Small garages and joinery shops keep asking us for one machine that makes, stores and dries their compressed air.
We want to sell them a screw compressor with its own air receiver and dryer, ready to plug in.

1. Volume: 1,500 machines a year.
2. Air: at least 450 l/min of free air at 10 bar, and never under 7 bar at the outlet while demand stays within that.
3. Starts: no more than 20 motor starts an hour at any steady demand.
4. Dryness: pressure dew point of 7 °C or lower (ISO 8573-1 class 5), in rooms of 5 to 30 °C and up to 80% humidity.
5. Space: no more than 1,700 long, 700 deep and 1,500 mm high, standing on a level floor.
6. Mass: no more than 280 kg without oil.
7. Noise: no more than 70 dB(A) at 1 m.
8. Supply: 400 V, three phases, neutral and earth, from an IEC 60309 socket fused at 16 A. Many sockets have two phases swapped; the machine must not run backwards.
9. Air connection: G1/2 female, ISO 228.
10. Safety: European rules for pressure vessels and machinery. Moving parts can be reached only with a key or tool. The emergency stop sits 0.6 to 1.7 m above the floor. After a stop or a power cut, the machine waits for the start key.
11. Service: daily checks and draining from the front. One fitter changes wearing parts, filters and oil on site, without taking out the motor or the compressor. There is 600 mm free behind.
12. Cost: no more than 2,400 euros ex works.
13. Maker: we machine, weld, work sheet metal, paint, wire and assemble. Outside suppliers cover castings, forgings, pressings, extrusions, plastics, rubber, springs, heat treatment, plating and furnace work.

**Design reasoning**

**What the numbers ask for**

1. **Pressure band.** The motor starts at 8 bar and stops at 10. The dryer should lose about 0.2 bar, so the outlet's lowest is near 7.8 bar.
2. **Receiver size.** Starts are most frequent when demand is half the output: 60 × output / (4 × volume × band). At 546 l/min, 270 l gives 60 × 546 / (4 × 270 × 2) = 15 an hour. 200 l would give 20.5, which is too many.
3. **Load cases.** The receiver's safety valve lifts at 11 bar and the oil vessel's at 14. The motor shaft needs about 4.4 kW at 10 bar, or 14.5 N m at 2,900 rpm.

**Fitting a 1.5 m tank and two machines into 1.7 x 0.7 m**

4. **Stack them.** The receiver lies along the floor, 500 in diameter and 1,540 over its plugs. A 693-wide cabinet beside its end would make 2,233 long; behind it, the depth would pass 1,000. So compressor and dryer stand on top, on a 1,120 x 540 platform with its deck at 610.
5. **The receiver is the frame.** A separate base frame would add steel and cost. Four strap feet, three saddles and the platform are welded to the shell instead.
6. **Shell.** P355 steel, 3.04 thick: 1.1 MPa × 247 / 3.04 = 89 MPa hoop stress away from the sockets. The heads' knuckles reach about 95 MPa with the usual shape factor. A G2 plug at each end gives the inspection openings.

**Getting 450 l/min from a 4 kW motor**

7. **Belts, not a coupling.** Each pair of flutes takes in 37 cm³, four times a turn. Coupled directly at 2,900 rpm that is 429 l/min swept, already too little; it would need a larger air end. Pulleys of 132 and 90 turn the male rotor at 4,250 rpm, for 630 l/min.
8. **Milled rotors.** Profile grinding would seal better, but it costs a special machine or a supplier. We mill the C45 flanks with ball cutters, pair the rotors and leave 0.03 off each flank. I estimate 587 l/min before flank and tip leakage, and 516 to 546 delivered. Even 23% leakage would leave 450.
9. **Motor.** 14.5 N m is 1.10 times the 4 kW motor's 13.2 N m, against a service factor of 1.15; the torque is an estimate, so the margin isn't shown until it is measured. A 5.5 kW motor would run easier, but costs and weighs more for the top of the band only.
10. **One upright drive frame.** The motor hangs below the air end on a slide with 15 of travel each way. Four rubber mounts keep much of the vibration out of the platform.

**Oil warm enough to shed its water**

11. **No oil pump.** Vessel pressure drives the oil. The minimum-pressure valve keeps that pressure up: 170 N on a 22 piston is 170 N / 380 mm² = 0.45 MPa, or 4.5 bar.
12. **Thermostat.** Air of 30 °C and 80% humidity, squeezed to 10 bar, drops water below about 75 °C. The wax element opens the cooler from 71 °C, which should hold the vessel near 78.
13. **Cooling.** A nylon fan on the motor pulley draws cabinet air into a duct and blows it through the brazed aluminium cooler, then out of the roof. It saves a second motor. The cooler should shed 3.3 kW at 45 K over its air.

**Drying without spending air**

14. **Refrigerant dryer.** A desiccant dryer would reach a lower dew point than anyone asked for, but typically bleeds off some 15% of the air: 516 becomes 439.
15. **One brazed block.** Precooler, water separator and evaporator are a single stainless stack on four posts, lagged with foam. The receiver does the first cooling; no aftercooler is drawn yet.

**Quiet, shut and still serviceable**

16. **Cabinet.** Sheet of 1.21 with 12 mm foam. The front panel and control door open with a key; the other panels are screwed.
17. **Wearing parts.** The belts lie behind the fan. The fan's blades stand 12.4 off the duct wall, so a 10 x 8 belt passes over the wheel and out through a hatch. Oil filter and separator spin off upward; the air filter's element lifts out under a screwed cover.
18. **Controls.** A phase relay bars wrong rotation. Stop button, phase relay, overload and temperature cut-out are in series with the coils, and after a trip or a power cut the relays stay open until the start key is pressed.

**Making 1,500 a year**

- Cabinet and dryer sheet: punched or laser-cut, then folded. No press tools, so shapes keep to flat faces and straight bends.
- Feet, 6,000 a year: a progressive die pays.
- Exchanger frames and plates, 48,000 and 45,000 a year: compound dies. Both are flat.
- Rotor housing and discharge flange: sand-cast iron with 3 mm of stock; critical bores are cut in one set-up.
- Inlet valve body: die-cast aluminium with draft. Fan, filter case and controller case: moulded.
- Manifold: extruded aluminium bar, drilled from six sides, in place of separate valve bodies and pipe joints.
- Bought: motor, belts, taper bushes, bearings, seals, filters, hoses, ball, safety and solenoid valves, switchgear, sensors, latches, hinges, refrigerant compressor, condenser fan and condensate drain.

**Order of assembly**

1. Weld, proof-test and coat receiver and platform; fit plugs, valves and drain.
2. Build the air end on the bench; shim each rotor to 0.04 at the outlet end.
3. Bolt down tray, mounts and drive frame; add motor, air end and pulleys.
4. Add duct with cooler, then fan, belts and rear guard, then cubicle and door.
5. Fit vessel, manifold, hoses, filters, wiring and panels.
6. Build, braze and charge the dryer; bolt it on and pipe it.
7. Fill with oil; test earthing, rotation, leaks and trips.

**Check against the brief**

| Need | Verdict |
|---|---|
| 1,500 a year | Not shown: the processes suit it, but the hours to mill 3,000 rotors a year must be worked out |
| 450 l/min at 10 bar | To be tested; 516 to 546 estimated |
| 7 bar at the outlet | To be tested; about 7.8 |
| 20 starts an hour | Met by calculation: 15; motor maker to confirm |
| Dew point 7 °C | To be tested once the dryer's inlet is cooled; about 3 °C estimated, but from 45 °C air, which the receiver alone won't give |
| 1,700 x 700 x 1,500 | Met: 1,540 x 614 x 1,364 over plugs, stop button, mains inlet and screw heads |
| 280 kg | Met: rated 253 dry, by the sum of the pieces; weigh the first |
| 70 dB(A) | To be tested |
| 16 A supply, swapped phases | Running current: met, about 10 A. Starting on a 16 A fuse: to be tested. Swapped phases: met, by the phase relay and an inverter in the inlet |
| G1/2 outlet | Met: female thread on the outlet valve |
| Safety rules | Stop button at 1,079, within 600 to 1,700: met. Guards: met, by keyed or screwed panels with slots of 8 at most. Oil vessel: missed until its end welds are proved against fatigue. Restart lock and vessel approval: to be tested |
| Service | Met in layout: sight glass and receiver drain in front; motor and air end stay in. Belt change by one fitter: to be tested |
| 2,400 euros | Not costed: parts and hours must be priced before release; milled rotors, the receiver as frame and untooled sheet serve it |

**What I accept and what stays open**

- At 10 bar the motor lives on its service factor. If the torque tops 13.2 × 1.15 = 15.2 N m, the rotor pulley must grow.
- The vessel runs only about 3 K above the worst dew point, so short runs in humid weather may leave water in the oil. Work out the warm-up at low demand; if runs end sooner, a wider pressure band or a larger receiver must lengthen them.
- Without an aftercooler, the dryer depends on the receiver's cooling. At 450 l/min in the worst room, reaching 45 °C takes about 640 W; 2.4 m² of shell at some 10 W/m²K sheds 2.4 × 10 × 15 = 360 W. An aftercooler or a larger dryer must be added.
- The vessel's end welds are loaded at every start, up to 15 times an hour, to an estimated 57 MPa. A cracked weld could burst the vessel, so their fatigue life must be proved before release; the model still has the unproved welds. To be worked out are the stress at the weld's root, the starts in the vessel's life (15 an hour over 2,000 hours make 30,000 a year) and the number that this kind of weld bears; then a vessel must pass a pressure-cycling test.
- A 100 N pull at the outlet may move it 0.8 mm; connect it with a hose.
- The main switch is at the back, 677 above the floor; to lock it off, the fitter steps into the 600 mm behind.

design.py (build123d, millimetres) builds the pieces and their assembly, and ends with product, the parts list, where each made piece names the folder of its shop programs. Its other words: bodies: what moves as one, the first standing still; joins: how the copies of a body hold; joints: a tree, each at 0 in the pose drawn; flexible: thin and springy; stops: copies that meet at the end of a range; couples: gears, screws, belts and cables; springs: their two ends; order: each copy with the way it comes from, and how far; show: about six seconds of the product at work; bends: pressed aside as the other moves; in_place: wound, tied or threaded where it sits; yearly: how many are made in a year; spec: the ratings, loads, sizes and flows of such a product; turn: leaves its place by turning; drives: what moves each axis; tools: tool points with their payload; harnesses: wires and cables with their ends, holds and runs, cut to length; fills: oil, gas, sand, potting or vacuum in a vessel, not drawn; tolerances: datums, sizes and fits that matter, by piece. Part 1 of 7:

FILE: design.py
"""Tank-mounted screw compressor, 4 kW and 10 bar, with a 270 l receiver and a refrigerant dryer."""

from collections import namedtuple
from itertools import accumulate, pairwise
from math import acos, asin, cos, degrees, pi, radians, sin, sqrt, tan

from build123d import *


RIGHT, BACK, UP = Vector(1, 0, 0), Vector(0, 1, 0), Vector(0, 0, 1)
LEFT, FORE, DOWN = -RIGHT, -BACK, -UP
PLAN, SIDE, FRONT = Plane.XY, Plane.YZ, Plane.XZ
ZERO, CUT = (0, 0, 0), Mode.SUBTRACT


def on(point, way, x=None):
    """A place at point, with its z along way and its x along x."""
    return Plane(point, x_dir=x or (BACK if abs(way.X) > 0.9 else RIGHT - way * way.X), z_dir=way).location


def spot(place, x=0, y=0, z=0):
    """Where a point of a placed piece lies."""
    return (place * Pos(x, y, z)).position


def behind(place, depth):
    """A nut on the far side of what lies under place."""
    return place * on((0, 0, -depth), DOWN)


def screws(table, *keys):
    return [place for key in keys or table for place in table[key]]


def polar(r, angle, x=0):
    return x + r * cos(radians(angle)), r * sin(radians(angle))


# ---------------------------------------------------------------- standards
Pipe = namedtuple("Pipe", "d pitch stud depth core flats bore rise reach")
G18 = Pipe(9.73, 0.907, 7, 8.5, 8.8, 14, 4, 14, 20)  # ISO 228 G1/8; flats, bore, rise and reach are its fittings'
G14 = Pipe(13.16, 1.337, 10, 12.5, 11.8, 19, 8, 20, 26)  # ISO 228 G1/4
G38 = Pipe(16.66, 1.337, 11, 12.5, 15.08, 22, 9, 21, 25)  # ISO 228 G3/8
G12 = Pipe(20.96, 1.814, 13, 14.5, 19.05, 27, 13, 24, 30)  # ISO 228 G1/2
G34 = Pipe(26.44, 1.814, 12, 16.5, 24.61, 32, 20, 0, 0)  # ISO 228 G3/4
G2 = Pipe(59.61, 2.309, 18, 22, 57, 36, 48, 0, 0)  # ISO 228 G2
PITCH = {4: 0.7, 5: 0.8, 6: 1, 8: 1.25, 10: 1.5, 12: 1.75}  # ISO 261
CORE = {4: 3.3, 5: 4.2, 6: 5, 8: 6.8, 10: 8.5, 12: 10.2}
CLEAR = {4: 4.5, 5: 5.5, 6: 6.6, 8: 9, 10: 11, 12: 13.5}  # ISO 273
FLATS = {6: 10, 8: 13, 10: 16, 12: 18}  # ISO 4017, ISO 4032
WASHER = {10: (10.5, 20, 2)}  # ISO 7089
LOCK_WASHER = {5: (5.1, 12.2, 1.1), 6: (6.1, 12.2, 1.2), 8: (8.2, 16.2, 1.4), 12: (12.4, 27.2, 1.8)}  # NF E 25-511, pressed flat
WELD_NUT = {6: (18.5, 7.5), 8: (22.5, 10), 10: (26.5, 13)}  # DIN 977: flange and height
CLINCH = {5: (6.4, 8.7, 2), 6: (8.7, 11, 4)}  # self-clinching nuts: hole, body and height
SCREW_CLEAR, NUT_HOLE, CLINCH_HOLE = CLEAR[5], CLINCH[5][0], CLINCH[6][0]
DEVICE_HOLE = 22.5  # IEC 60947-5-1
RAIL_W, RAIL_H = 35, 7.5  # EN 60715
Gland = namedtuple("Gland", "d hole cable flats")
LARGE_GLAND, SMALL_GLAND, SENSOR_GLAND = Gland(20, 20.5, 11, 24), Gland(16, 16.5, 7, 19), Gland(12, 12.5, 5.2, 15)  # EN 62444
GLAND_PITCH, GLAND_STUD, GLAND_L, THIN_NUT = 1.5, 8, 25, 5
EARTH_STUD_D = 6
Vent = namedtuple("Vent", "centre slot pitch count")

# ---------------------------------------------------------------- receiver and platform
TANK_R, TANK_Z, SEAM_X = 250, 328, 610
TANK_T = 3.04
CROWN_R, KNUCKLE_R, HEAD_RIM = 400, 77, 10  # DIN 28013
WELD_GAP = 0.2  # weld beads are left off
BOSS_D, BOSS_L, BOSS_X = 84, 22, 754
PLUG_SEAL = (60, 68, 2)  # DIN 7603
BACKING_T, BACKING_R, SEAM_ANGLE = 1.9, TANK_R - TANK_T - WELD_GAP / 2, 45  # the long seam lies under the platform
SOCKET_D = {G14: 22, G12: 30, G34: 36, G2: BOSS_D}
SOCKET_L, RISER_L, SOCKET_R = 18, 60, 264  # SOCKET_R: from the axis to a short socket's face
DRAIN_X = 520
INLET_X, SENSOR_X, SAFETY_X, GAUGE_X, RISER_HOLE = 115, 60, 100, 0, 36
FOOT_X, FOOT_Y, FOOT_W, FOOT_SOLE, FOOT_KNEE, FOOT_T = 410, 230, 56, 56, 68, 4.76
FOOT_HOLE_Z = 30
DECK_X0, DECK_L, HALF_D, DECK_Z, SKIRT_H = -535, 1120, 270, 610, 185
DECK_T, SKIRT_LIP, SADDLES_X = 1.9, 22, (-345, -110, 180)
BRACKET_T, COCK_X, COCK_Z = 1.9, 456, 58

# ---------------------------------------------------------------- cabinet
CAB_W, CAB_H, ROOF_LIP, PAN_D = 693, 750, 25, 16
PANEL_T, TRAY_T, TRAY_RIM, FOAM_T = 1.21, 1.52, 30, 12
PAN_LIP, STRIP_W, STRIP_T = 9, 9, 6  # return lips of door and panel, and the sponge strip that they press to 4
FOAMS = {"rear": (480, 340), "side": (300, 610), "roof": (370, 450), "duct": (360, 600)}
CAB_X1, ROOF_Z, FLOOR_Z = DECK_X0 + CAB_W, DECK_Z + CAB_H, DECK_Z + TRAY_T
JAMB_Y, REAR_Y, WALL_H, INNER_H = -250, 268.5, CAB_H - ROOF_LIP - 1, CAB_H - PANEL_T
PANEL_W, PANEL_H, PANEL_TILT, LIFT_TILT, PANEL_LIFT = 522, 723, 17, 5, 780
TABS_X, TAB_W, TAB_Y = (90, 432), 30, 16
RAIL_SEAL_L, JAMB_SEAL_L = 510, 650
DOOR_X0, DOOR_Z0, DOOR_W, DOOR_H, DOOR_SWING = -4, 614, 162, 719, 159
HINGE_X, HINGE_Y, HINGES_Z, HINGE_L, HINGE_D, LEAF_T, EYE_LEAF_T = 0, -277.5, (688, 1258), 48, 14, 3, 5
LATCHES = ((-462, 1270), (-59, 1270), (111, 974))  # x, z
LATCH_D, CAM_L, CAM_T, CAM_RAMP = 22, 42, 4, (7, 3.2)
SIGHT_X, SIGHT_Z, SIGHT_HOLE = -128, 799, 46
ROOF_VENT = Vent((82, 50), (50, 8), (53, 11), (2, 34))
INLET_VENT = Vent((466, 249), (60, 6), (68, 12), (5, 20))
SIDE_SCREW_Y, SIDE_SCREW_Z = 233, 1242
CONTROL_X, CONTROL_Z, STOP_Z = 74, 1203, 1079
FASCIA_W, FASCIA_H, FASCIA_Z, FASCIA_T = 110, 292, 1177, 0.5
BEZEL_W, BEZEL_H, BEZEL_D, CASE_WALL = 76, 143, 8, 2.5
LENS_W, LENS_H, LENS_Y, LENS_T = 62, 95, 4.5, 1
CUTOUT, BOARD, BOARD_R, BOARD_Z, BOARD_T = (64, 128), (60, 124), 2, -6, 1.6
PLUG_X, PLUGS_Y, DISPLAY_PINS_Y = -18, {"J1": 28, "J2": 3, "J3": -18}, 42.75
BOARD_HOLES = [(x, y) for x in (-25, 25) for y in (-57, 57)]
KEYS, KEY_D, DISPLAY_Y = [(x, -32) for x in (-21, -7, 7, 21)], 9, 16
MAT, KEY_TRAVEL, KEY_PROUD, KEY_WEB, PILL = (58, 19, 1.5), 1, 2, 0.8, (5, 0.5)  # the web is measured along the key, which closes at about 3 N
CUBICLE_X0, CUBICLE_D = -8, 150
CUBICLE_W, CUBICLE_Y = CAB_X1 - PANEL_T - CUBICLE_X0, JAMB_Y + CUBICLE_D - PANEL_T
RAILS_Z, RAIL_L, TRANSFORMER_Z = (810, 1030, 1175), 116, 1285
SUPPLY_X, ENTRY_Z, LOOM_Y, TIE_H = 86, 677, -165, 5
MAINS_FLANGE_T, MAINS_BODY_D, MAINS_BODY_L, ISOLATOR_X = 3, 50, 64, -70
STOP_BLOCK_D, TRANSDUCER_L, THERMOMETER_L = 48, 55, 26
Device = namedtuple("Device", "width height depth poles below")  # below: an overload relay plugged under it
TERMINAL, RELAY, STARTER, FUSE = Device(6.2, 48, 48, 1, 0), Device(17.5, 80, 64, 3, 0), Device(45, 78, 92, 5, 62), Device(17.5, 80, 68, 1, 0)
END_BRACKET = Device(6.2, 44, 35, 0, 0)
DUCT_X1, DUCT_Y0, DUCT_W, FAN_EYE = -400, -140, 380, 180
HATCH_X, HATCH_Z, HATCH_HOLE, HATCH_SIZE, HATCH_SCREW_Y = -465, 910, (100, 470), (120, 520), 248
PULLEY_HOLE, PULLEY_COVER_D, PULLEY_BOLT_Y = 112, 156, 68

# ---------------------------------------------------------------- drive
WEB_X, DRIVE_Y, MOTOR_Z = -320, 80, 795
FRAME_T, FRAME_HALF, FRAME_L, CHEEK_W, FRAME_LUG_Z, MOUNT_H, MOUNT_STUD = 4.76, 145, 290, 60, 400, 30, 20
FRAME_Z = FLOOR_Z + MOUNT_H
MOUNTS = [(x, y) for x in (35, 265) for y in (-116, 116)]
SLIDE_T, SLIDE_HALF, SLIDE_LUG_Z, TAKE_UP, SLACKEN = 6.35, 112, 150, 15, 15
TENSION_X, TENSION_Y, LUG_W, LUG_L, FRAME_LUG_W = 28, -92, 40, 46, 56
MOTOR_FLANGE, MOTOR_SPIGOT, MOTOR_PCD, MOTOR_FLANGE_T, SHAFT_D, SHAFT_L = 250, 180, 215, 12, 28, 60  # IEC 112 B5
MOTOR_HOLES, MOTOR_EYE = [polar(MOTOR_PCD / 2, a) for a in range(45, 360, 90)], (0, 112, 112)
NUT_PLATE_W, NUT_PLATE_T = 26, 12.7
LARGE_PD, SMALL_PD, BELT_L, PULLEY_W, GROOVES = 132, 90, 912, 28, (8, 20)  # ISO 4183 SPZ
GROOVE_ANGLE, GROOVE_DEPTH, HUB_D, HUB_L = 38, 11, 84, 40
FREE_BELT = BELT_L - pi * (LARGE_PD + SMALL_PD) / 2
CENTRES = (FREE_BELT + sqrt(FREE_BELT**2 - 2 * (LARGE_PD - SMALL_PD) ** 2)) / 4
Bush = namedtuple("Bush", "big circle bore key_w key_h key_l key_z in_shaft in_hub")
BUSH_1610, BUSH_1210 = Bush(57.15, 54, SHAFT_D, 8, 7, 50, 30, 4, 3.3), Bush(47.6, 44.4, 19, 6, 6, 22, 14, 3.5, 2.8)  # keys DIN 6885
BUSH_L, BUSH_TAPER, GRUB_D, GRUB_PITCH, GRUB_CORE, GRUB_L, JACK_D = 25.4, 4, 9.525, 1.588, 7.9, 16, 10
PULLEY_X = WEB_X + SLIDE_T - SHAFT_L
FAN_D, FAN_L, FAN_WALL, FAN_PILOT, FAN_CONE, FAN_BLADES = 250, 92, 4, 70, (108, 132), 11
BLADE_H = 48  # leaves 12.4 to the duct's wall, where a belt of 10 x 8 passes when it is changed
FAN_HOLES, FAN_SLEEVE = [polar(42, a) for a in (90, 210, 330)], (6.6, 8.5, FAN_WALL)
GUARD_X0, GUARD_X1, GUARD_Z0, GUARD_H, GUARD_BOLT_X, GUARD_BOLTS_Z = DUCT_X1 + 4 - WEB_X, -10, 10 - MOUNT_H, 510, 20, (160, 350)
GUARD_VENT = Vent(((GUARD_X0 + GUARD_X1) / 2, 200), (50, 8), (0, 13), (1, 28))

# ---------------------------------------------------------------- air end, along z from its mounting face
MALE_LOBES, FEMALE_LOBES, MALE_PR, FEMALE_PR, WRAP = 4, 5, 20, 25, 300
LOBE_H, LOBE_ROOT, TRAILING_W = 12, 1, 11.7
FLANK_GAP = 0.03  # off each rotor; flanks and tips are milled to within 0.01 and the rotors paired, in place of profile grinding
TIP_GAP, END_GAP, INLET_GAP = 0.06, 0.04, 0.12
BORE_ZONE, DOWEL_ZONE, LAND_ZONE = 0.02, 0.025, 0.05  # positions of chambers and bearing seats, of dowel holes, and of the shafts' lands
GAP_BAND, MOUNTING_BAND = 0.02, 0.04  # each way, on the faces that set the inlet gap and on the mounting face
ROTOR_X, RACK_PITCH = MALE_PR + FEMALE_PR, 2 * pi * MALE_PR / MALE_LOBES
LEADING_W = RACK_PITCH - TRAILING_W
# Trailing and leading flank of the generating rack, as Bezier points. The steep trailing flank carries the sealing line toward the housing's cusp: a blow-hole of 1.8 mm2.
RACK = (((-TRAILING_W, -LOBE_ROOT), (-7, -LOBE_ROOT), (-11, 2.2), (-6.5, 2.1), (-8.3, LOBE_H), (0, LOBE_H)),
        ((0, LOBE_H), (8, LOBE_H), (LEADING_W - 9, -LOBE_ROOT), (LEADING_W, -LOBE_ROOT)))
CHAMBER_Z, HOUSING_L = 30, 106
MALE_D, FEMALE_D, LOBES_Z = 2 * (MALE_PR + LOBE_H), 2 * (FEMALE_PR + LOBE_ROOT), (CHAMBER_Z + INLET_GAP, HOUSING_L - END_GAP)
ROTOR_L = LOBES_Z[1] - LOBES_Z[0]
DRAFT, CAST_R, STOCK = 1.5, 3, 3  # sand castings: degrees, fillets, and stock for machining
Bearing = namedtuple("Bearing", "bore outside width shoulder")
LARGE, SMALL = Bearing(20, 47, 14, 26), Bearing(15, 35, 11, 20)  # ISO 15 sizes 204 and 202
END_RING_T, END_RING_RIM, END_RING_RELIEF, END_RING_FIT, END_RING_DRAIN = 5, 2, 1, 0.02, 3
END_RINGS = {LARGE: (29, range(135, 226, 30)), SMALL: (22, range(-45, 46, 30))}  # the bore, which passes the bearing's inner ring, and the angles of the drain holes
MALE_INLET_Z, FEMALE_INLET_Z = (CHAMBER_Z - END_RING_T - bearing.width for bearing in (LARGE, SMALL))
SEAT_FIT, INLET_FIT, OUTLET_FIT, CENTRE_HOLE = 0.011, 0.03, 0.01, 5  # journals m5, housing seats P7, flange seats about M7
LAND_PLAY, STOP_PLAY = 0.2, 0.2  # of the shafts in the flange, and between the seal cover and its bearing
SHIM_T = 0.5  # before the outlet bearings; picked for each rotor to give END_GAP
FLANGE_L, FLANGE_RIM, COVER_L, SEAL_COVER_L, SEAL_COVER_D, GASKET_T = 62, 20, 16, 12, 76, 0.5
CLAMP_T, THRUST_RELIEF = 2.8, 0.5  # the cover clamps the outer rings through a picked ring; the thrust pairs stand free of the bore, so that the rollers take the radial load
COVER_GASKET_T, COVER_GAP = 1, 0.8  # the cover's gasket is squeezed by 20% when the cover lands on the clamp rings
COVER_Z = HOUSING_L + FLANGE_L + COVER_GAP
THRUST_Z = COVER_Z - CLAMP_T
AIR_END_HOLES = [(x, y) for x in (-38, 78) for y in (-38, 38)]
FLANGE_HOLES = [*(polar(51, a) for a in (117, 155, -155, -117)), *(polar(46, a, ROTOR_X) for a in (-60, -25, 25, 60))]
COVER_HOLES = [*(polar(30, a) for a in (90, 180, 270)), *(polar(25, a, ROTOR_X) for a in (-90, 0, 90))]
SEAL_HOLES = [polar(31, a) for a in range(45, 360, 90)]
DOWELS, DOWEL_SEAT, DOWEL_HOLE = (polar(50, 136), polar(46, -42.5, ROTOR_X)), 5.99, 6.01
# The gallery feeds the nozzle and the male rotor's bearings. The return takes the oil of the outlet bearings and the separator through the female inlet bearing.
GALLERY, GALLERY_D, RETURN, RETURN_D, OIL_WAY_D = (-48, 0), 10, (88, 0), 8, 5
INLET_FEED, NOZZLE_FEED, OUTLET_FEED = (-62, 0, 6.2), (-61, 0, HOUSING_L - 9), (-58, 0, 14.5)  # the nozzle sprays into flutes that the intake has left
INLET_RETURN, OUTLET_RETURN, NOZZLE_X, SEAL_FEED_D, SEAL_FEED_Z = (100, 0, 10.5), (99, 0, 15), -41, 2, 5.5
JETS, JET_D, JET_L, JET_TAP = {"injection": 2.5, "bearing": 0.8, "scavenge": 0.5}, 6, 6, 7.5  # at 8 bar the nozzle passes 7.5 l/min, and the bearing jet at each end 0.8
SLEEVE, CIRCLIP, CIRCLIP_GROOVE = (20, 25, 26.5), (19, 25, 1.2), 1.3  # inner ring IR 20 x 25 x 26.5; DIN 471 20 x 1.2
SLEEVE_Z = MALE_INLET_Z - SLEEVE[2]
RIM_R, BARREL_R, TOWER_R = (62, 56), (40, 34), (37, 32)  # about the male and the female axis
PLATE_X, PLATE_T, RIM_T, INTAKE_D, NUT_ROOM = (-64, 102), 14, 16, 40, 10  # PLATE: the housing's mounting flange
CORD_R, CORD_SPAN, CORD_D, CORD_GROOVE, CORD_ROOM = 37, 40, 2.5, 2, 3.4
# A pair of flutes leaves the intake with 37 cm3, which is 630 l/min at 4250 rpm, and meets the outlet port with 8: a volume ratio of 4.6.
# Inlet valve, end rings, scavenge jet and leakage leave 516 l/min. At 10 bar the air takes 3.65 kW; oil, bearings, belts and fan take 0.75.
INTAKE_RUN, INTAKE_ROOF = 15, 41  # under the valve's pad the intake runs on toward the outlet end, so that the flutes fill to the last
PORT_EDGE = [(9, -15), (19, -18.3), (27, -19.7), (33, -21.3), (39, -17.5), (43, -12.5)]  # follows the trailing flanks as the port opens
PORT_TONGUE = [(32.8, -4), (30.1, -12.5), (27, -15.6), (23.2, -12.3), (20.1, -1.5)]  # covers the sealing line's loop, within which there is suction
OUTLET_R, OUTLET_DEPTH, THROAT, THROAT_D = 2.3, 13, (33, -16), 12
BLEED_X, BLEED_Y, BLEED_L, BLEED_W, BLEED_DEPTH = 33.1, -5, 7, 2.2, 2.5  # a groove beside the tongue lets out the last oil of each chamber
INTAKE, INJECTION, SCAVENGE, DISCHARGE, PROBE = (22, 50, 55), (-59, 0, 68), (99, 0, 66), (THROAT[0], -66, 15), (THROAT[0], -45, FLANGE_L)
VALVE_W, VALVE_FOOT, VALVE_H, VALVE_FLOOR, VALVE_SEAT, VALVE_THREAD, POPPET_LIFT, POPPET_T = 68, 6, 50, 6, 40, 52, 8, 6
INLET_SEAL = (22, 37, 2)
RELIEF, RELIEF_L, RING_ROOM = 2.3, 2.5, 1  # DIN 76: a thread's relief under its diameter, and the counterbore over it for an O-ring of 2
VALVE_D, VALVE_ROOM, VALVE_GROOVE, DIE_STOCK = 59, VALVE_THREAD - 1.5, (45.4, 50.6), 0.8
GUIDE_D, GUIDE_H, STEM_D = 12, VALVE_SEAT - POPPET_T - POPPET_LIFT, 8
VALVE_HOLES = [(x, y) for x in (-27, 27) for y in (-27, 27)]
SEAT_HEX, SEAT_H, NECK_D, NECK_L = 60, 18, 40, 14
CAN_D, CAN_WALL, ELEMENT_BORE, ELEMENT_D, ELEMENT_H, END_CAP_T, BEAD_D, BEAD_H = 116, 3, 50, 90, 60, 6, 70, 2
CAN_PITCH, CAN_THREAD_L = 3, 12  # the cover screws on
CAN_SLOTS, CAN_SLOT, CAN_SLOT_R = 12, (18, 6), 50

# ---------------------------------------------------------------- oil vessel, manifold and cooler
VESSEL_Y, VESSEL_D, VESSEL_WALL, VESSEL_L, VESSEL_BASE_T, VESSEL_LID_T = -160, 152.4, 5, 362, 15.88, 18.5
VESSEL_BEVEL, VESSEL_RING_R, VESSEL_RING_H = 4, VESSEL_D / 2 - VESSEL_WALL - WELD_GAP / 2, 7  # the end welds go through to backing rings, and see 57 MPa at each start
DIP_TUBE = (9, 12, VESSEL_L - 10)
VESSEL_Z = FLOOR_Z + VESSEL_BASE_T
VESSEL_HOLES = [(x, y) for x in (-88, 88) for y in (-52, 52)]
VESSEL_PORTS = {"sight": (G34, 270, SIGHT_Z), "filler": (G12, 215, 825), "inlet": (G12, 180, 915), "drain": (G14, 180, 646)}  # thread, angle, z
VESSEL_SOCKET_R = 89
MANIFOLD_X0, MANIFOLD_X1, MANIFOLD_HALF, MANIFOLD_H, MANIFOLD_GRIP = -155, 95, 40, 60, 50.5
MANIFOLD_HOLES = [(x, y) for x in (-36, 37) for y in (-31, 31)]
FILTER_X, THERMO_X, SEPARATOR_X, BLOW_OFF_X, MPV_X = -115, -55, 5, 50, 70
WET_RISER, OIL_RISER = (SEPARATOR_X, 22), (THERMO_X + 7.5, 0)
LOW_Z, HIGH_Z, BYPASS_Y, SCAVENGE_Z, NIPPLE_L, NIPPLE_HEX_T, CAP_THREAD_L = 16, 36, 20, 44, 14, 3, 12
MPV_SEAT, MPV_PORT, MPV_BORE, MPV_THREAD, MPV_LIFT, CHECK_D, CHECK_T, PISTON_L = 24, 20, 22, 30, 5, 26, 4, 36  # seat and piston are alike in area
THERMO_FLOOR, THERMO_BORE, THERMO_THREAD, THERMO_LIFT, SLEEVE_L, SLEEVE_WEB = 10, 22, 24, 10, 22, 16
THERMO_TRAVEL = MANIFOLD_H - CAP_THREAD_L - THERMO_FLOOR - SLEEVE_L  # 6 more than the wax's stroke, of which it takes 3.4 at the 120 C trip
SEPARATOR_HEX, FILTER_HEX, MPV_HEX, THERMO_HEX, CAN_GROOVE = 27, 24, 36, 30, (32, 58)
SpinOn = namedtuple("SpinOn", "d pitch core height")
SEPARATOR, OIL_FILTER = SpinOn(24, 1.5, 22.5, 140), SpinOn(19.05, 1.588, 17.5, 93)  # M24x1.5 and 3/4-16 UNF
STAND_PIPE_BORE, SCAVENGE_D, SCAVENGE_R = 11, 2.6, 8.6
CHECK_SEAL, SEAL_SQUEEZE, WAX_PIN_D, WAX_PIN_L, WAX_PIN_SEAT, WAX_PIN_IN = (24, 2), 0.4, 3.8, 32, 4, 4
CHECK_STEM, CHECK_STEM_L, CHECK_THREAD_L, CHECK_SLEEVE, CHECK_WASHER = 8, 12, 8, (4.3, 7, 1.6), (4.3, 15, 1.2)
CHECK_VENT_D, CHECK_VENT_Z = 2.5, 15
Spring = namedtuple("Spring", "outside wire fitted free coils")
SPRINGS = {"inlet": Spring(17, 1, 28, 31.5, 10), "check": Spring(7, 0.6, 12, 21, 8),  # 0.75 N; 4.8 N, and 2.1 N with the piston up
           "pressure": Spring(16, 2.5, 32, 40, 6.5), "thermostat": Spring(12, 1.2, 36, 50, 9)}  # 170 N (4.5 bar); 26 N
COOLER_Z, COOLER_TANK, COOLER_CORE = 1303, (131, 30, 95), DUCT_W - 60
TUBE_W, TUBE_T, TUBE_IN, TUBE_PITCH, TUBES, FIRST_TUBE, COOLER_TANK_R = 85, 5, 10, 16, 7, 20, 2
TUBE_SLOT, BRAZE_GAP = TUBE_IN + 4, 0.1
FIN_T, TUBE_WALL, COOLER_SIDE_T = 0.2, 1.3, 1.52
Fin = namedtuple("Fin", "pitch walls height length")
# With 0.13 m3/s of air the core gives off 74 W/K: the oil's 3.3 kW at 45 K over the cooling air.
# The thermostat opens the way to it from 71 C on, which keeps the vessel near 78 C, over the dew point of summer air at 10 bar (65 to 75 C).
AIR_FIN, OIL_FIN = Fin(1.6, 199, TUBE_PITCH - TUBE_T, TUBE_W - TUBE_T), Fin(1.5, 53, TUBE_T - 2 * TUBE_WALL - BRAZE_GAP, COOLER_CORE)
COOLER_HOLES = [(-FIRST_TUBE - TUBE_PITCH * k, 30) for k in (0.5, 5.5)]

# ---------------------------------------------------------------- dryer, from its front left bottom corner
DRYER_X0, DRYER_Y0, DRYER_W, DRYER_D, DRYER_H, PLINTH_H = 196, -268, 387, 358, 480, 10
HOOD_D, HOOD_Z, HOOD_ROOT_Z, LID_LIP = 448, 410, 380, 12
SKIN_T, PLINTH_T = PANEL_T, TRAY_T
SOLE_W, SOLE_SCREW = 26, 18  # the flanges that stand on the base; a driver's handle passes between their screws and the wall
DRYER_REAR_Y = DRYER_D - SKIN_T
GRILLE_X, GRILLE_Z, GRILLE_W, GRILLE_H = 177, 139, 268, 243
GRILLE_VENT = Vent((0, GRILLE_Z), (6, 34), (10.5, 39), (24, 6))
EXHAUST_VENT = Vent((275, 190), (50, 6), (56, 12), (3, 25))
LID_SCREWS_Y, LID_SCREW_Z, LID_WASHER = (25, 382), 455, (5.1, 16.2, 1.2)  # NF E 25-511 L
LABEL_X, LABEL_Z, LABEL_W, LABEL_H = 104, 387, 160, 144
READOUT, READOUT_HOLE, ROCKER, ROCKER_HOLE = (127, 405), (71, 29), (128, 344), (22, 30)
READOUT_D, ROCKER_D = 60, 24
TERMINAL_WAYS, TERMINAL_STRIP, TERMINAL_LUG_X, TERMINAL_LUG_T = {"L": -8, "N": 0, "PE": 8}, (24, 18, 16), 18, 2
DRYER_HOLES = [(x, y) for x in (30, DRYER_W - 30) for y in (120, 321)]
SIDE_TABS_Y, SIDE_TAB_X, SIDE_TAB_W, EARTH_TAB_Z = (60, 270), 14, 20, 100
COIL_Y, COIL_Z, COIL_PITCH, COIL_TUBES, COIL_D, COIL_END_X, SHROUD_Y = 33, 137, 30, 8, 8, 324, 80
COIL_ROWS = [COIL_Z + COIL_PITCH * (k - (COIL_TUBES - 1) / 2) for k in range(COIL_TUBES)]
CONDENSER_TOP = COIL_ROWS[-1] + COIL_PITCH / 2 + 3
HAIRPIN, RETURN_BEND, CAPILLARY, AIR_PIPE = (COIL_D, 0.75, 286), (9.5, 0.7, 16), (2, 0.6, 20), (15, 1, 30)  # outside, wall, and leg or bend radius
PLATE_FINS, PLATE_FIN_PITCH, PLATE_FIN_T, PLATE_FIN_W = 94, 2.8, 0.15, 30
BLOWER_Y, BLOWER_D, BLOWER_BLADES, BLOWER_MOTOR_D, BLOWER_HOLES = 160, 200, 5, 84, ((-26, 0), (26, 0))
HERMETIC_X, HERMETIC_Y, GROMMET_H, STUB_Z = 270, 262, 18, 205
GROMMET_SLEEVE, GROMMET_WASHER = (6.6, 11, GROMMET_H), (6.4, 18, 1.6)
HERMETIC_FEET = [(x, y) for x in (-85, 85) for y in (-35, 35)]
STUBS = {"discharge": (50, -22), "suction": (-50, -22), "process": (40, 35)}
LINE_D, LINE_WALL, LINE_R, LINE_SOCKET, TEE_ARM, TEE_STOP = 6.35, 0.8, 15, 6.45, 14, 7
LINE_LAP, AIR_PIPE_LAP, BYPASS_H, BYPASS_ARM, DRIER_X = 8, 15, 48, 22, 360  # LAP: how far a pipe enters its socket
CORE_X, CORE_Z, CORE_W, CORE_H, CORE_PORT_X, CORE_PORT_Y, CORE_PORT_D = 110, 350, 90, 200, 24, 70, 14
# Each pack has 0.1 m2. Precooler (22 W/K) and evaporator (34 W/K) chill 516 l/min from 45 C to under 3 C, and lose 0.2 bar.
END_T, SPACER_T, LEAF_PLATE_T, CHANNELS, CHAMBER_T, LAGGING_T, AIR_BOSS_L, COLD_STUB_L = 4.76, 0.91, 0.76, 16, 30, 15, 33, 70
POST_D, POST_THREAD_L, POST_HOLES = 10, 16, [(x, y) for x in (-35, 35) for y in (-90, 90)]
SUCTION_SOCKET, FEED_SOCKET = (6.5, 26, 6), (2.1, 18, 6.5)  # bore and depth for the pipe, and the passage behind it
STAND_T, STAND_HALF, STAND_H, STAND_CHEEK, STAND_KNEE, STAND_TOE_H = 2.66, 64, 450, 40, 250, 25
STAND_FOOT, STAND_FOOT_W, STAND_SCREW_X, AIR_BOSS_HOLE = (-247, -25.5), 29, 48, 31  # STAND_FOOT: its ends, from the web
OPENING_HALF, OPENING_Z, OPENING_R, DRAIN_COVER_W, DRAIN_COVER_LAP = 38, (98, 236), 6, 112, 8  # the drain comes out through this opening in the rear
UNION_FACE, UNION_NUT, UNION_COLLAR, UNION_NECK_D, UNION_L = 28, (19, 32), (14.8, 2), 12, 44  # below the separator
DRAIN_H, SPOUT_Z, SPOUT_L, SWITCH_L = 92, 77, 86, 56
COLD_STUB_D, TEE_D, BRANCH_D = 10, 8.6, 8.2
FOAM_WALL, FOAM_PLAY, TEE_FOAM_L, UNION_FOAM_D, CAPILLARY_FOAM = 9, 0.05, 54, 25, (5, 125)  # the capillary's: wall, and length before the last bend
DEW_PROBE_Y, PROBE_D, PROBE_L = -40, 6, 50
PROBE_POCKET = (6.4, 8, 40)
PACK_T = CHANNELS * SPACER_T + (CHANNELS - 1) * LEAF_PLATE_T
STACK = [0, *accumulate((END_T, PACK_T, END_T, CHAMBER_T, END_T, PACK_T, END_T))]  # end, precooler, divider, separator, divider, evaporator, end


# ---------------------------------------------------------------- places
TANK = Pos(0, 0, TANK_Z)
DECK = Pos(DECK_X0, 0, DECK_Z)
TANK_ENDS = [TANK * on(ZERO, way) for way in (RIGHT, LEFT)]
FEET = [Pos(x, 0, 0) * Rot(0, 0, turn) * Pos(0, -FOOT_Y, 0) for x in (FOOT_X, -FOOT_X) for turn in (0, 180)]
TANK_DRAIN = TANK * on((DRAIN_X, 0, -SOCKET_R), DOWN, LEFT)
TANK_OUTLET = TANK * on((DRYER_X0 + CORE_X - CORE_PORT_X, SOCKET_R, 0), BACK, LEFT)
TANK_SAFETY, TANK_GAUGE = (TANK * on((x, SOCKET_R, 0), BACK, UP) for x in (SAFETY_X, GAUGE_X))
TANK_INLET, TANK_SENSOR = (TANK * Pos(x, 0, SOCKET_R - SOCKET_L + RISER_L) for x in (INLET_X, SENSOR_X))
TANK_PORTS = {G12: [TANK_OUTLET, TANK_SAFETY, TANK_INLET], G14: [TANK_DRAIN, TANK_GAUGE, TANK_SENSOR]}
COCK_L = {G14: 46, G12: 58}
TANK_COCK = on((COCK_X, -FOOT_Y, COCK_Z), BACK, RIGHT)

RIGHT_SIDE, REAR, ROOF = Pos(CAB_X1, 0, DECK_Z), Pos(DECK_X0, REAR_Y, DECK_Z), Pos(DECK_X0, 0, ROOF_Z)
TOP_RAIL = Pos(DECK_X0 + PANEL_T, JAMB_Y, ROOF_Z - PANEL_T)
PANEL, DOOR = Pos(DECK_X0, -HALF_D, DECK_Z), Pos(DOOR_X0, -HALF_D, DOOR_Z0)
FOAM_PLACES = {"rear": REAR * on((330, -PANEL_T, 545), FORE), "side": RIGHT_SIDE * on((-PANEL_T, 60, 405), LEFT),
               "roof": ROOF * on((335, 10, -PANEL_T), DOWN), "duct": DECK * on((PANEL_T, DUCT_Y0 + DUCT_W / 2, 345), RIGHT)}
CUBICLE, DUCT = Pos(CUBICLE_X0, JAMB_Y, FLOOR_Z), Pos(DUCT_X1, DUCT_Y0, FLOOR_Z)
HINGES = [Pos(HINGE_X, HINGE_Y, z) for z in HINGES_Z]
LATCH_PLACES = [on((x, -HALF_D, z), FORE, way) for (x, z), way in zip(LATCHES, (UP, UP, RIGHT))]
FASCIA = on((CONTROL_X, -HALF_D, FASCIA_Z), FORE)
CONTROL, STOP = (on((CONTROL_X, -HALF_D - FASCIA_T, z), FORE) for z in (CONTROL_Z, STOP_Z))
RAILS = [on((CONTROL_X, CUBICLE_Y, z), FORE) for z in RAILS_Z]
TERMINAL_ROW = [RAILS[0] * Pos(6.3 * k - 30, 0) for k in range(-1, 13)]
TERMINALS = dict(zip("U V W PE1 PE2 L1 L2 L3 N1 L PE3 N2".split(), TERMINAL_ROW[1:]))
STARTER_PLACE, PHASE_RELAY, DRYER_RELAY = (RAILS[1] * Pos(x, 0) for x in (-14, 18, 36))
FUSES = [RAILS[2] * Pos(18 * k - 26, 0) for k in range(4)]
TRANSFORMER = on((CONTROL_X, CUBICLE_Y, TRANSFORMER_Z), FORE)

FRAME, SLIDE = Pos(WEB_X, DRIVE_Y, FRAME_Z), Pos(WEB_X, DRIVE_Y, MOTOR_Z)
MOUNT_PLACES = [FRAME * Pos(x, y, -MOUNT_H) for x, y in MOUNTS]
TENSIONER = FRAME * Pos(TENSION_X, TENSION_Y, FRAME_LUG_Z)
MOTOR, AIR_END = on((WEB_X + SLIDE_T, DRIVE_Y, MOTOR_Z), RIGHT), on((WEB_X, DRIVE_Y, MOTOR_Z + CENTRES), RIGHT)
LARGE_PULLEY, SMALL_PULLEY = (on((PULLEY_X, DRIVE_Y, MOTOR_Z + rise), RIGHT) for rise in (0, CENTRES))
HATCH, PULLEY_COVER = on((HATCH_X, DUCT_Y0 - PANEL_T, HATCH_Z), FORE), on((DUCT_X1 - PANEL_T, DRIVE_Y, MOTOR_Z + CENTRES), LEFT)
GUARD, REAR_GUARD = (FRAME * Pos(0, y, 0) for y in (-FRAME_HALF, FRAME_HALF))
FEMALE, FLANGE = AIR_END * Pos(ROTOR_X, 0, 0), AIR_END * Pos(0, 0, HOUSING_L)
LARGE_ROLLERS = [AIR_END * Pos(0, 0, z) for z in (MALE_INLET_Z, THRUST_Z - 3 * LARGE.width)]
SMALL_ROLLERS = [FEMALE * Pos(0, 0, z) for z in (FEMALE_INLET_Z, THRUST_Z - 3 * SMALL.width)]
# A matched pair of angular-contact bearings, back to back and preloaded by the lock nut, holds each rotor both ways.
LARGE_THRUST, SMALL_THRUST = ([axis * Pos(0, 0, THRUST_Z - k * size.width) for k in (2, 1)] for axis, size in ((AIR_END, LARGE), (FEMALE, SMALL)))
INLET_VALVE = Pos(spot(AIR_END, *INTAKE))
AIR_FILTER = INLET_VALVE * Pos(0, 0, VALVE_H + SEAT_H + NECK_L + CAN_WALL)

VESSEL = Pos(SIGHT_X, VESSEL_Y, VESSEL_Z)
VESSEL_PORT = {name: VESSEL * Rot(0, 0, angle) * on((VESSEL_SOCKET_R, 0, z - VESSEL_Z), RIGHT, UP) for name, (_, angle, z) in VESSEL_PORTS.items()}
MANIFOLD = VESSEL * Pos(0, 0, VESSEL_L + VESSEL_LID_T + GASKET_T)
MPV, THERMOSTAT = MANIFOLD * Pos(MPV_X, 0, MPV_SEAT), MANIFOLD * Pos(THERMO_X, 0, THERMO_FLOOR)
JET_PLACES = {"injection": AIR_END * on((NOZZLE_X, 0, NOZZLE_FEED[2]), RIGHT), "inlet bearing": AIR_END * on((NOZZLE_X, 0, INLET_FEED[2]), RIGHT),
              "outlet bearings": FLANGE * Pos(*GALLERY, 2), "scavenge": MANIFOLD * on((SEPARATOR_X, 12 - MANIFOLD_HALF, SCAVENGE_Z), BACK)}
BLOW_OFF = MANIFOLD * on((BLOW_OFF_X, -MANIFOLD_HALF, LOW_Z), FORE)
COOLER = Pos(DUCT_X1 - PANEL_T, DUCT_Y0 + DUCT_W / 2, COOLER_Z)
COOLER_PORT_Y = (COOLER_CORE + COOLER_TANK[1]) / 2
COOLER_INLET, ADAPTOR_L = COOLER * on((0, -COOLER_PORT_Y, 0), RIGHT), 22
OIL_ELBOWS = [MANIFOLD * on((THERMO_X, -MANIFOLD_HALF, LOW_Z), FORE, UP.rotate(Axis.Y, 8)), COOLER * on((0, COOLER_PORT_Y, 0), RIGHT, FORE),
              MANIFOLD * on((MANIFOLD_X0, BYPASS_Y, HIGH_Z), LEFT, UP),
              MANIFOLD * on((FILTER_X, -MANIFOLD_HALF, LOW_Z), FORE, UP), on(spot(AIR_END, *INJECTION), FORE, UP)]
AIR_END_OUTLET, VESSEL_INLET = spot(FLANGE, *DISCHARGE), VESSEL_PORT["inlet"].position
DISCHARGE_BEND = Vector(VESSEL_INLET.X - G12.rise, -45, AIR_END_OUTLET.Z - G12.rise)  # both elbows of the discharge hose point at it
AIR_ELBOWS = [*(on(seat, way, DISCHARGE_BEND - seat - way * G12.rise) for seat, way in ((AIR_END_OUTLET, DOWN), (VESSEL_INLET, LEFT))),
              MANIFOLD * on((MPV_X, MANIFOLD_HALF, HIGH_Z), BACK, DOWN.rotate(Axis.Y, -12))]
PILOT_ELBOWS = [MANIFOLD * on((SEPARATOR_X, -MANIFOLD_HALF, SCAVENGE_Z), FORE, UP), on(spot(AIR_END, *SCAVENGE), BACK, UP),
                INLET_VALVE * on((SEAT_HEX / 2, 0, VALVE_H + SEAT_H / 2), RIGHT, FORE)]
STREET_ELBOWS = [TANK_SAFETY, VESSEL_PORT["filler"]]
STREET_MOUTH = on((G12.reach, 0, G12.rise), RIGHT)
COCKS = [TANK_COCK, VESSEL_PORT["drain"]]

DRYER = Pos(DRYER_X0, DRYER_Y0, DECK_Z)
DRYER_RIGHT, DRYER_REAR, DRYER_LID = DRYER * Pos(DRYER_W, 0, 0), DRYER * Pos(0, DRYER_REAR_Y, 0), DRYER * Pos(0, 0, DRYER_H)
CONDENSER = DRYER * Pos(GRILLE_X, 0, 0)
BLOWER, BLOWER_FOOT = DRYER * on((GRILLE_X, BLOWER_Y, COIL_Z), FORE), DRYER * Pos(GRILLE_X, BLOWER_Y, PLINTH_H)
HERMETIC = DRYER * Pos(HERMETIC_X, HERMETIC_Y, PLINTH_H)
HOT_TEE, COLD_TEE, SERVICE_TEE = (HERMETIC * on((*stub, STUB_Z + TEE_STOP), UP, way) for stub, way in zip(STUBS.values(), (RIGHT, FORE, RIGHT)))
BYPASS_VALVE, DRIER, DRIER_D, DRIER_L = HOT_TEE * Pos(0, 0, BYPASS_H), DRYER * Pos(DRIER_X, 78, 72), 19, 88
STAND, DRAIN_COVER = DRYER_REAR * Pos(CORE_X, -SKIN_T, PLINTH_H), DRYER_REAR * on((CORE_X, 0, sum(OPENING_Z) / 2), BACK)
EXCHANGER = STAND * on((0, -STAND_T - LAGGING_T, CORE_Z - PLINTH_H), FORE)
POSTS = [EXCHANGER * Pos(x, y, -LAGGING_T) for x, y in POST_HOLES]
DRYER_INLET, DRYER_OUTLET = (EXCHANGER * on((way.X * CORE_PORT_X, CORE_PORT_Y, -AIR_BOSS_L), DOWN, way) for way in (LEFT, RIGHT))
SUCTION_STUB, FEED_STUB = (EXCHANGER * Pos(CORE_PORT_X, y, STACK[-1]) for y in (CORE_PORT_Y, -CORE_PORT_Y))
WATER_DRAIN = EXCHANGER * on((0, -CORE_H / 2, STACK[-1] / 2), FORE, DOWN)
AUTO_DRAIN = WATER_DRAIN * Pos(0, 0, UNION_L)
DEW_PROBE = EXCHANGER * on((-CORE_W / 2, DEW_PROBE_Y, STACK[-1] / 2), LEFT)
DRYER_TERMINALS = DRYER * Pos(90, 208, PLINTH_H)
DRYER_LABEL = DRYER * on((LABEL_X, 0, LABEL_Z), FORE)
READOUT_PLACE, ROCKER_PLACE = (DRYER * on((x, -FASCIA_T, z), FORE) for x, z in (READOUT, ROCKER))

# Cable entries, earth studs and tie mounts (x along the bundle)
MAINS_INLET = on((SUPPLY_X, REAR_Y, ENTRY_Z), BACK)
ISOLATOR = MAINS_INLET * Pos(ISOLATOR_X, 0, MAINS_FLANGE_T)
LARGE_GLANDS = [on((x, CUBICLE_Y + PANEL_T, ENTRY_Z), BACK) for x in (SUPPLY_X, 44)]  # supply, motor
SMALL_GLANDS = [on((124, CUBICLE_Y + PANEL_T, ENTRY_Z), BACK), on((CAB_X1, 170, ENTRY_Z), RIGHT), DRYER_REAR * on((90, 0, 36), BACK)]  # dryer feed
SENSOR_GLANDS = [on((10, CUBICLE_Y + PANEL_T, z), BACK) for z in (955, 1095, 1130)]  # transducer, probe, blow-off valve
EARTH_STUDS = [on((128, CUBICLE_Y + PANEL_T, 930), FORE), on((90, -HALF_D + 8.5, DOOR_Z0), UP),
               *(DRYER * Pos(x, y, PLINTH_H - PLINTH_T) for x, y in ((122, 150), (28, 75))), DRYER * on((SKIN_T, 24, EARTH_TAB_Z), RIGHT),
               DRYER_REAR * on((134, 0, 72), FORE), on((120, REAR_Y, 760), FORE)]
TIE_MOUNTS = {
    "Cubicle": [*(on((CUBICLE_X0 + PANEL_T, LOOM_Y, z), RIGHT, UP) for z in (830, 985, 1180)), on((CUBICLE_X0 + PANEL_T, -135, 800), RIGHT, UP),
                *(on((CUBICLE_X0, y, 1160), LEFT, BACK) for y in (-115, -185)), *(on((40, CUBICLE_Y + PANEL_T, z), BACK, UP) for z in (850, 800)),
                *(on((CAB_X1 - 2 * PANEL_T, -140, z), LEFT, UP) for z in (970, 1045, 1180))],
    "Door": [*(on((26, PANEL_T - HALF_D, z), BACK, UP) for z in (1030, 930)), on((40, PANEL_T - HALF_D, 665), BACK, UP)],
    "Dryer base": [DRYER * on((x, y, PLINTH_H), UP, BACK) for x, y in ((90, 280), (76, 128), (130, 295), (130, 215))],
    "Dryer front": [DRYER * on((180, SKIN_T, 375), BACK, UP)],
    "Condenser frame": [*(DRYER * on((58, SHROUD_Y, z), BACK, UP) for z in (75, 225)),
                        *(DRYER * on((x, y, CONDENSER_TOP), UP, RIGHT) for x, y in ((165, 60), (255, 60), (280, 30), (215, 30)))],
}

# Screws, by what they hold. Each place lies on the face that is clamped; the holes of both pieces are taken from it.
RIM_Z, RAIL_SCREW_Z = DECK_Z + 18, ROOF_Z - 42

PANEL_SCREWS = {
    "rails": [rail * Pos(x, 0, 1) for rail in RAILS for x in (-50, 50)],
    "transformer": [TRANSFORMER * Pos(x, y, 2) for x in (-28, 28) for y in (-38, 38)],
    "rear": [REAR * on((x, 0, RIM_Z - DECK_Z), BACK) for x in (60, CAB_W / 2, CAB_W - 60)],
    "mains inlet": [MAINS_INLET * Pos(x, y, MAINS_FLANGE_T) for x in (ISOLATOR_X - 36, 36) for y in (-24, 24)],
    "left rim": [on((DECK_X0, y, RIM_Z), LEFT) for y in (-SIDE_SCREW_Y, 0, SIDE_SCREW_Y - 20)],
    "left rear": [on((DECK_X0, 255, z), LEFT) for z in (910, SIDE_SCREW_Z)],
    "left duct": [on((DECK_X0, DUCT_Y0 - 13, z), LEFT) for z in (910, SIDE_SCREW_Z)],
    "right rim": [on((CAB_X1, y, RIM_Z), RIGHT) for y in (-70, SIDE_SCREW_Y)],
    "right jamb": [on((CAB_X1, -SIDE_SCREW_Y, SIDE_SCREW_Z), RIGHT)],
    "right front": [on((CAB_X1, -130, 830), RIGHT)],
    "right rear": [on((CAB_X1, SIDE_SCREW_Y, z), RIGHT) for z in (830, SIDE_SCREW_Z)],
    "jamb": [hinge * on((CUBICLE_X0 - LEAF_T, y, -HINGE_L / 4), LEFT) for hinge in HINGES for y in (36, 50)],
    "rail left": [on((DECK_X0, -SIDE_SCREW_Y, RAIL_SCREW_Z), LEFT)],
    "rail right": [on((CUBICLE_X0 - PANEL_T, JAMB_Y + 20, RAIL_SCREW_Z), LEFT)],
    "guard": [GUARD * on((x, -PANEL_T, GUARD_H - 14), FORE) for x in (GUARD_X0 + 14, GUARD_X1 - 24)],
    "hatch": [HATCH * Pos(x, y, PANEL_T) for x in (-25, 25) for y in (-HATCH_SCREW_Y, HATCH_SCREW_Y)],
    "roof rear": [Pos(x, REAR_Y - 13, ROOF_Z) for x in (-360, 110)],
    "roof left": [Pos(-480, JAMB_Y + 16, ROOF_Z)],
    "roof right": [Pos(110, JAMB_Y + 16, ROOF_Z)],
}
DRYER_SCREWS = {
    "front": [DRYER * Pos(x, SOLE_SCREW, PLINTH_H + SKIN_T) for x in (25, DRYER_W - 25)],
    "rear": [DRYER_REAR * Pos(x, -SOLE_SCREW, PLINTH_H + SKIN_T) for x in (25, DRYER_W / 2, DRYER_W - 55)],
    "stand foot": [STAND * Pos(-STAND_HALF - SOLE_SCREW, y, STAND_T) for y in (STAND_FOOT[0] + 40, STAND_FOOT[1] - 40)],
    "stand legs": [STAND * on((x, SKIN_T, 20), BACK) for x in (-STAND_SCREW_X, STAND_SCREW_X)],
    "drain cover": [DRAIN_COVER * Pos(x, y, SKIN_T) for x in (-STAND_SCREW_X, STAND_SCREW_X) for y in (-60, 60)],
    "grille left": [CONDENSER * on((-GRILLE_W / 2 - 2 * SKIN_T, 12, z), LEFT) for z in (COIL_Z - 60, COIL_Z + 60)],
    "grille right": [CONDENSER * on((GRILLE_W / 2 + 2 * SKIN_T, 12, z), RIGHT) for z in (COIL_Z - 90, COIL_Z + 90)],
    "condenser": [CONDENSER * Pos(x, SHROUD_Y + SOLE_SCREW, PLINTH_H + SKIN_T) for x in (-115, 115)],
    "blower": [BLOWER_FOOT * Pos(x, SOLE_SCREW, PLINTH_T) for x in (-22, 22)],
    "terminals": [DRYER_TERMINALS * Pos(x, 0, TERMINAL_LUG_T) for x in (-TERMINAL_LUG_X, TERMINAL_LUG_X)],
    "left": [DRYER * on((11, DRYER_D, z), BACK) for z in (50, 300)],
    "right": [DRYER * on((DRYER_W - 11, DRYER_D, z), BACK) for z in (50, 300)],
    "lid left": [DRYER * on((-LID_WASHER[2], y, LID_SCREW_Z), LEFT) for y in LID_SCREWS_Y],
    "lid right": [DRYER * on((DRYER_W + LID_WASHER[2], y, LID_SCREW_Z), RIGHT) for y in LID_SCREWS_Y],
}
SHEET_NUTS = {sheet: [behind(screw, grip) for grip, *keys in rows for screw in screws(table, *keys)] for sheet, table, *rows in (  # clinch nuts, by the sheet that holds them
    ("Base tray", PANEL_SCREWS, (PANEL_T + TRAY_T, "rear", "left rim", "right rim")),
    ("Rear panel", PANEL_SCREWS, (2 * PANEL_T, "left rear", "right rear", "roof rear"), (MAINS_FLANGE_T + PANEL_T, "mains inlet")),
    ("Top rail", PANEL_SCREWS, (2 * PANEL_T, "rail left", "roof left")),
    ("Cubicle", PANEL_SCREWS, (1 + PANEL_T, "rails"), (2 + PANEL_T, "transformer"), (2 * PANEL_T, "right front", "roof right")),
    ("Door frame", PANEL_SCREWS, (LEAF_T + 2 * PANEL_T, "jamb"), (3 * PANEL_T, "right jamb", "rail right")),
    ("Fan duct", PANEL_SCREWS, (2 * PANEL_T, "left duct", "hatch")),
    ("Rear belt guard", PANEL_SCREWS, (2 * PANEL_T, "guard")),
    ("Dryer base", DRYER_SCREWS, (SKIN_T + PLINTH_T, "front", "rear", "condenser"), (2 * PLINTH_T, "blower"), (TERMINAL_LUG_T + PLINTH_T, "terminals"), (STAND_T + PLINTH_T, "stand foot")),
    ("Exchanger stand", DRYER_SCREWS, (SKIN_T + STAND_T, "stand legs"), (2 * SKIN_T + STAND_T, "drain cover")),
    ("Dryer rear", DRYER_SCREWS, (2 * SKIN_T, "left", "right")),
    ("Dryer lid", DRYER_SCREWS, (LID_WASHER[2] + 2 * SKIN_T, "lid left", "lid right")),
    ("Condenser frame", DRYER_SCREWS, (2 * SKIN_T, "grille left", "grille right")),
)}
LONG_BOLTS = {
    "vessel": [VESSEL * Pos(x, y, 0) for x, y in VESSEL_HOLES],
    "dryer": [DRYER * Pos(x, y, PLINTH_H + STAND_T * (x < CORE_X)) for x, y in DRYER_HOLES],  # the left two also clamp the stand's foot
}
SHORT_BOLTS = {
    "bracket": [on((FOOT_X, -FOOT_Y - BRACKET_T, FOOT_HOLE_Z), FORE)],
    "tray": [Pos(x, y, FLOOR_Z) for x, y in ((-490, -210), (115, 225))],
    "duct": [DUCT * Pos(20, y, PANEL_T) for y in (30, DUCT_W - 22)],
    "cubicle": [CUBICLE * Pos(x, 60, PANEL_T) for x in (35, 125)],
    "air end": [AIR_END * on((x, y, -FRAME_T), DOWN) for x, y in AIR_END_HOLES],
}
M8_BOLTS = SHORT_BOLTS | LONG_BOLTS
M6_BOLTS = {
    "fan": [LARGE_PULLEY * on((x, y, -FAN_WALL), DOWN) for x, y in FAN_HOLES],
    "guard": [GUARD * on((GUARD_BOLT_X, -PANEL_T, z), FORE) for z in GUARD_BOLTS_Z],
    "rear guard": [REAR_GUARD * on((GUARD_BOLT_X, PANEL_T, z), BACK) for z in GUARD_BOLTS_Z],
    "cooler front": [COOLER * on((x, -DUCT_W / 2 - PANEL_T, z), FORE) for x, z in COOLER_HOLES],
    "cooler rear": [COOLER * on((x, DUCT_W / 2 + PANEL_T, -z), BACK) for x, z in COOLER_HOLES],
    "pulley cover": [PULLEY_COVER * Pos(0, y, PANEL_T) for y in (-PULLEY_BOLT_Y, PULLEY_BOLT_Y)],
    "exchanger": [behind(post, STAND_T + SKIN_T) for post in POSTS],
}
COVER_NUTS = [behind(bolt, 2 * PANEL_T) for bolt in M6_BOLTS["pulley cover"]]
GUARD_NUTS = [behind(bolt, PANEL_T + FRAME_T) for bolt in screws(M6_BOLTS, "guard", "rear guard")]
HINGE_SCREWS = [hinge * on((DOOR_X0 + PANEL_T, 15.5, z), RIGHT) for hinge in HINGES for z in (6, 18)]
BLOWER_SCREWS = [BLOWER * on((x, y, -PLINTH_T), DOWN) for x, y in BLOWER_HOLES]
MOTOR_BOLTS = [MOTOR * on((x, y, -SLIDE_T - FRAME_T), DOWN) for x, y in MOTOR_HOLES]
NUT_PLATES = [MOTOR * Pos(0, 0, MOTOR_FLANGE_T) * Rot(0, 0, turn) for turn in (0, 180)]
TRAY_FIXINGS = [*MOUNT_PLACES, *(place for key in ("tray", "duct", "cubicle", "vessel") for place in M8_BOLTS[key])]
WELD_NUTS = [on((place.position.X, place.position.Y, DECK_Z - DECK_T), DOWN) for place in TRAY_FIXINGS + M8_BOLTS["dryer"]]


def nose(elbow, size, ahead=0):
    """The tip of an elbow's outlet, or a point ahead of it."""
    return spot(elbow, size.reach + ahead, 0, size.rise)


# Corner points of the hoses and pipes
COCK_INLET = TANK_COCK * Pos(0, 0, COCK_L[G14])
DRAIN_RUN = [nose(TANK_DRAIN, G14, -16), nose(TANK_DRAIN, G14, 50), Vector(232, -48, 38), Vector(232, -125, 38), Vector(350, -112, 40),
             spot(COCK_INLET, z=90), spot(COCK_INLET, z=10)]
HOSE_WALL, HOSE_BEND = 3, 10  # bend radii, in outside diameters
INJECTION_R, INJECTION_ARCH_Z = 110, 1245  # its arch over the oil filter; EN 857 1SC allows 90
FEED_RUN = [nose(OIL_ELBOWS[0], G38), nose(OIL_ELBOWS[0], G38, 100), spot(COOLER_INLET, z=160), spot(COOLER_INLET, z=ADAPTOR_L)]
RETURN_RUN = [nose(OIL_ELBOWS[1], G38), nose(OIL_ELBOWS[1], G38, 190), nose(OIL_ELBOWS[2], G38, 150), nose(OIL_ELBOWS[2], G38)]
INJECTION_RUN = [nose(OIL_ELBOWS[3], G38), *(Vector(p.X, p.Y, INJECTION_ARCH_Z) for p in (nose(OIL_ELBOWS[3], G38), nose(OIL_ELBOWS[4], G38))), nose(OIL_ELBOWS[4], G38)]
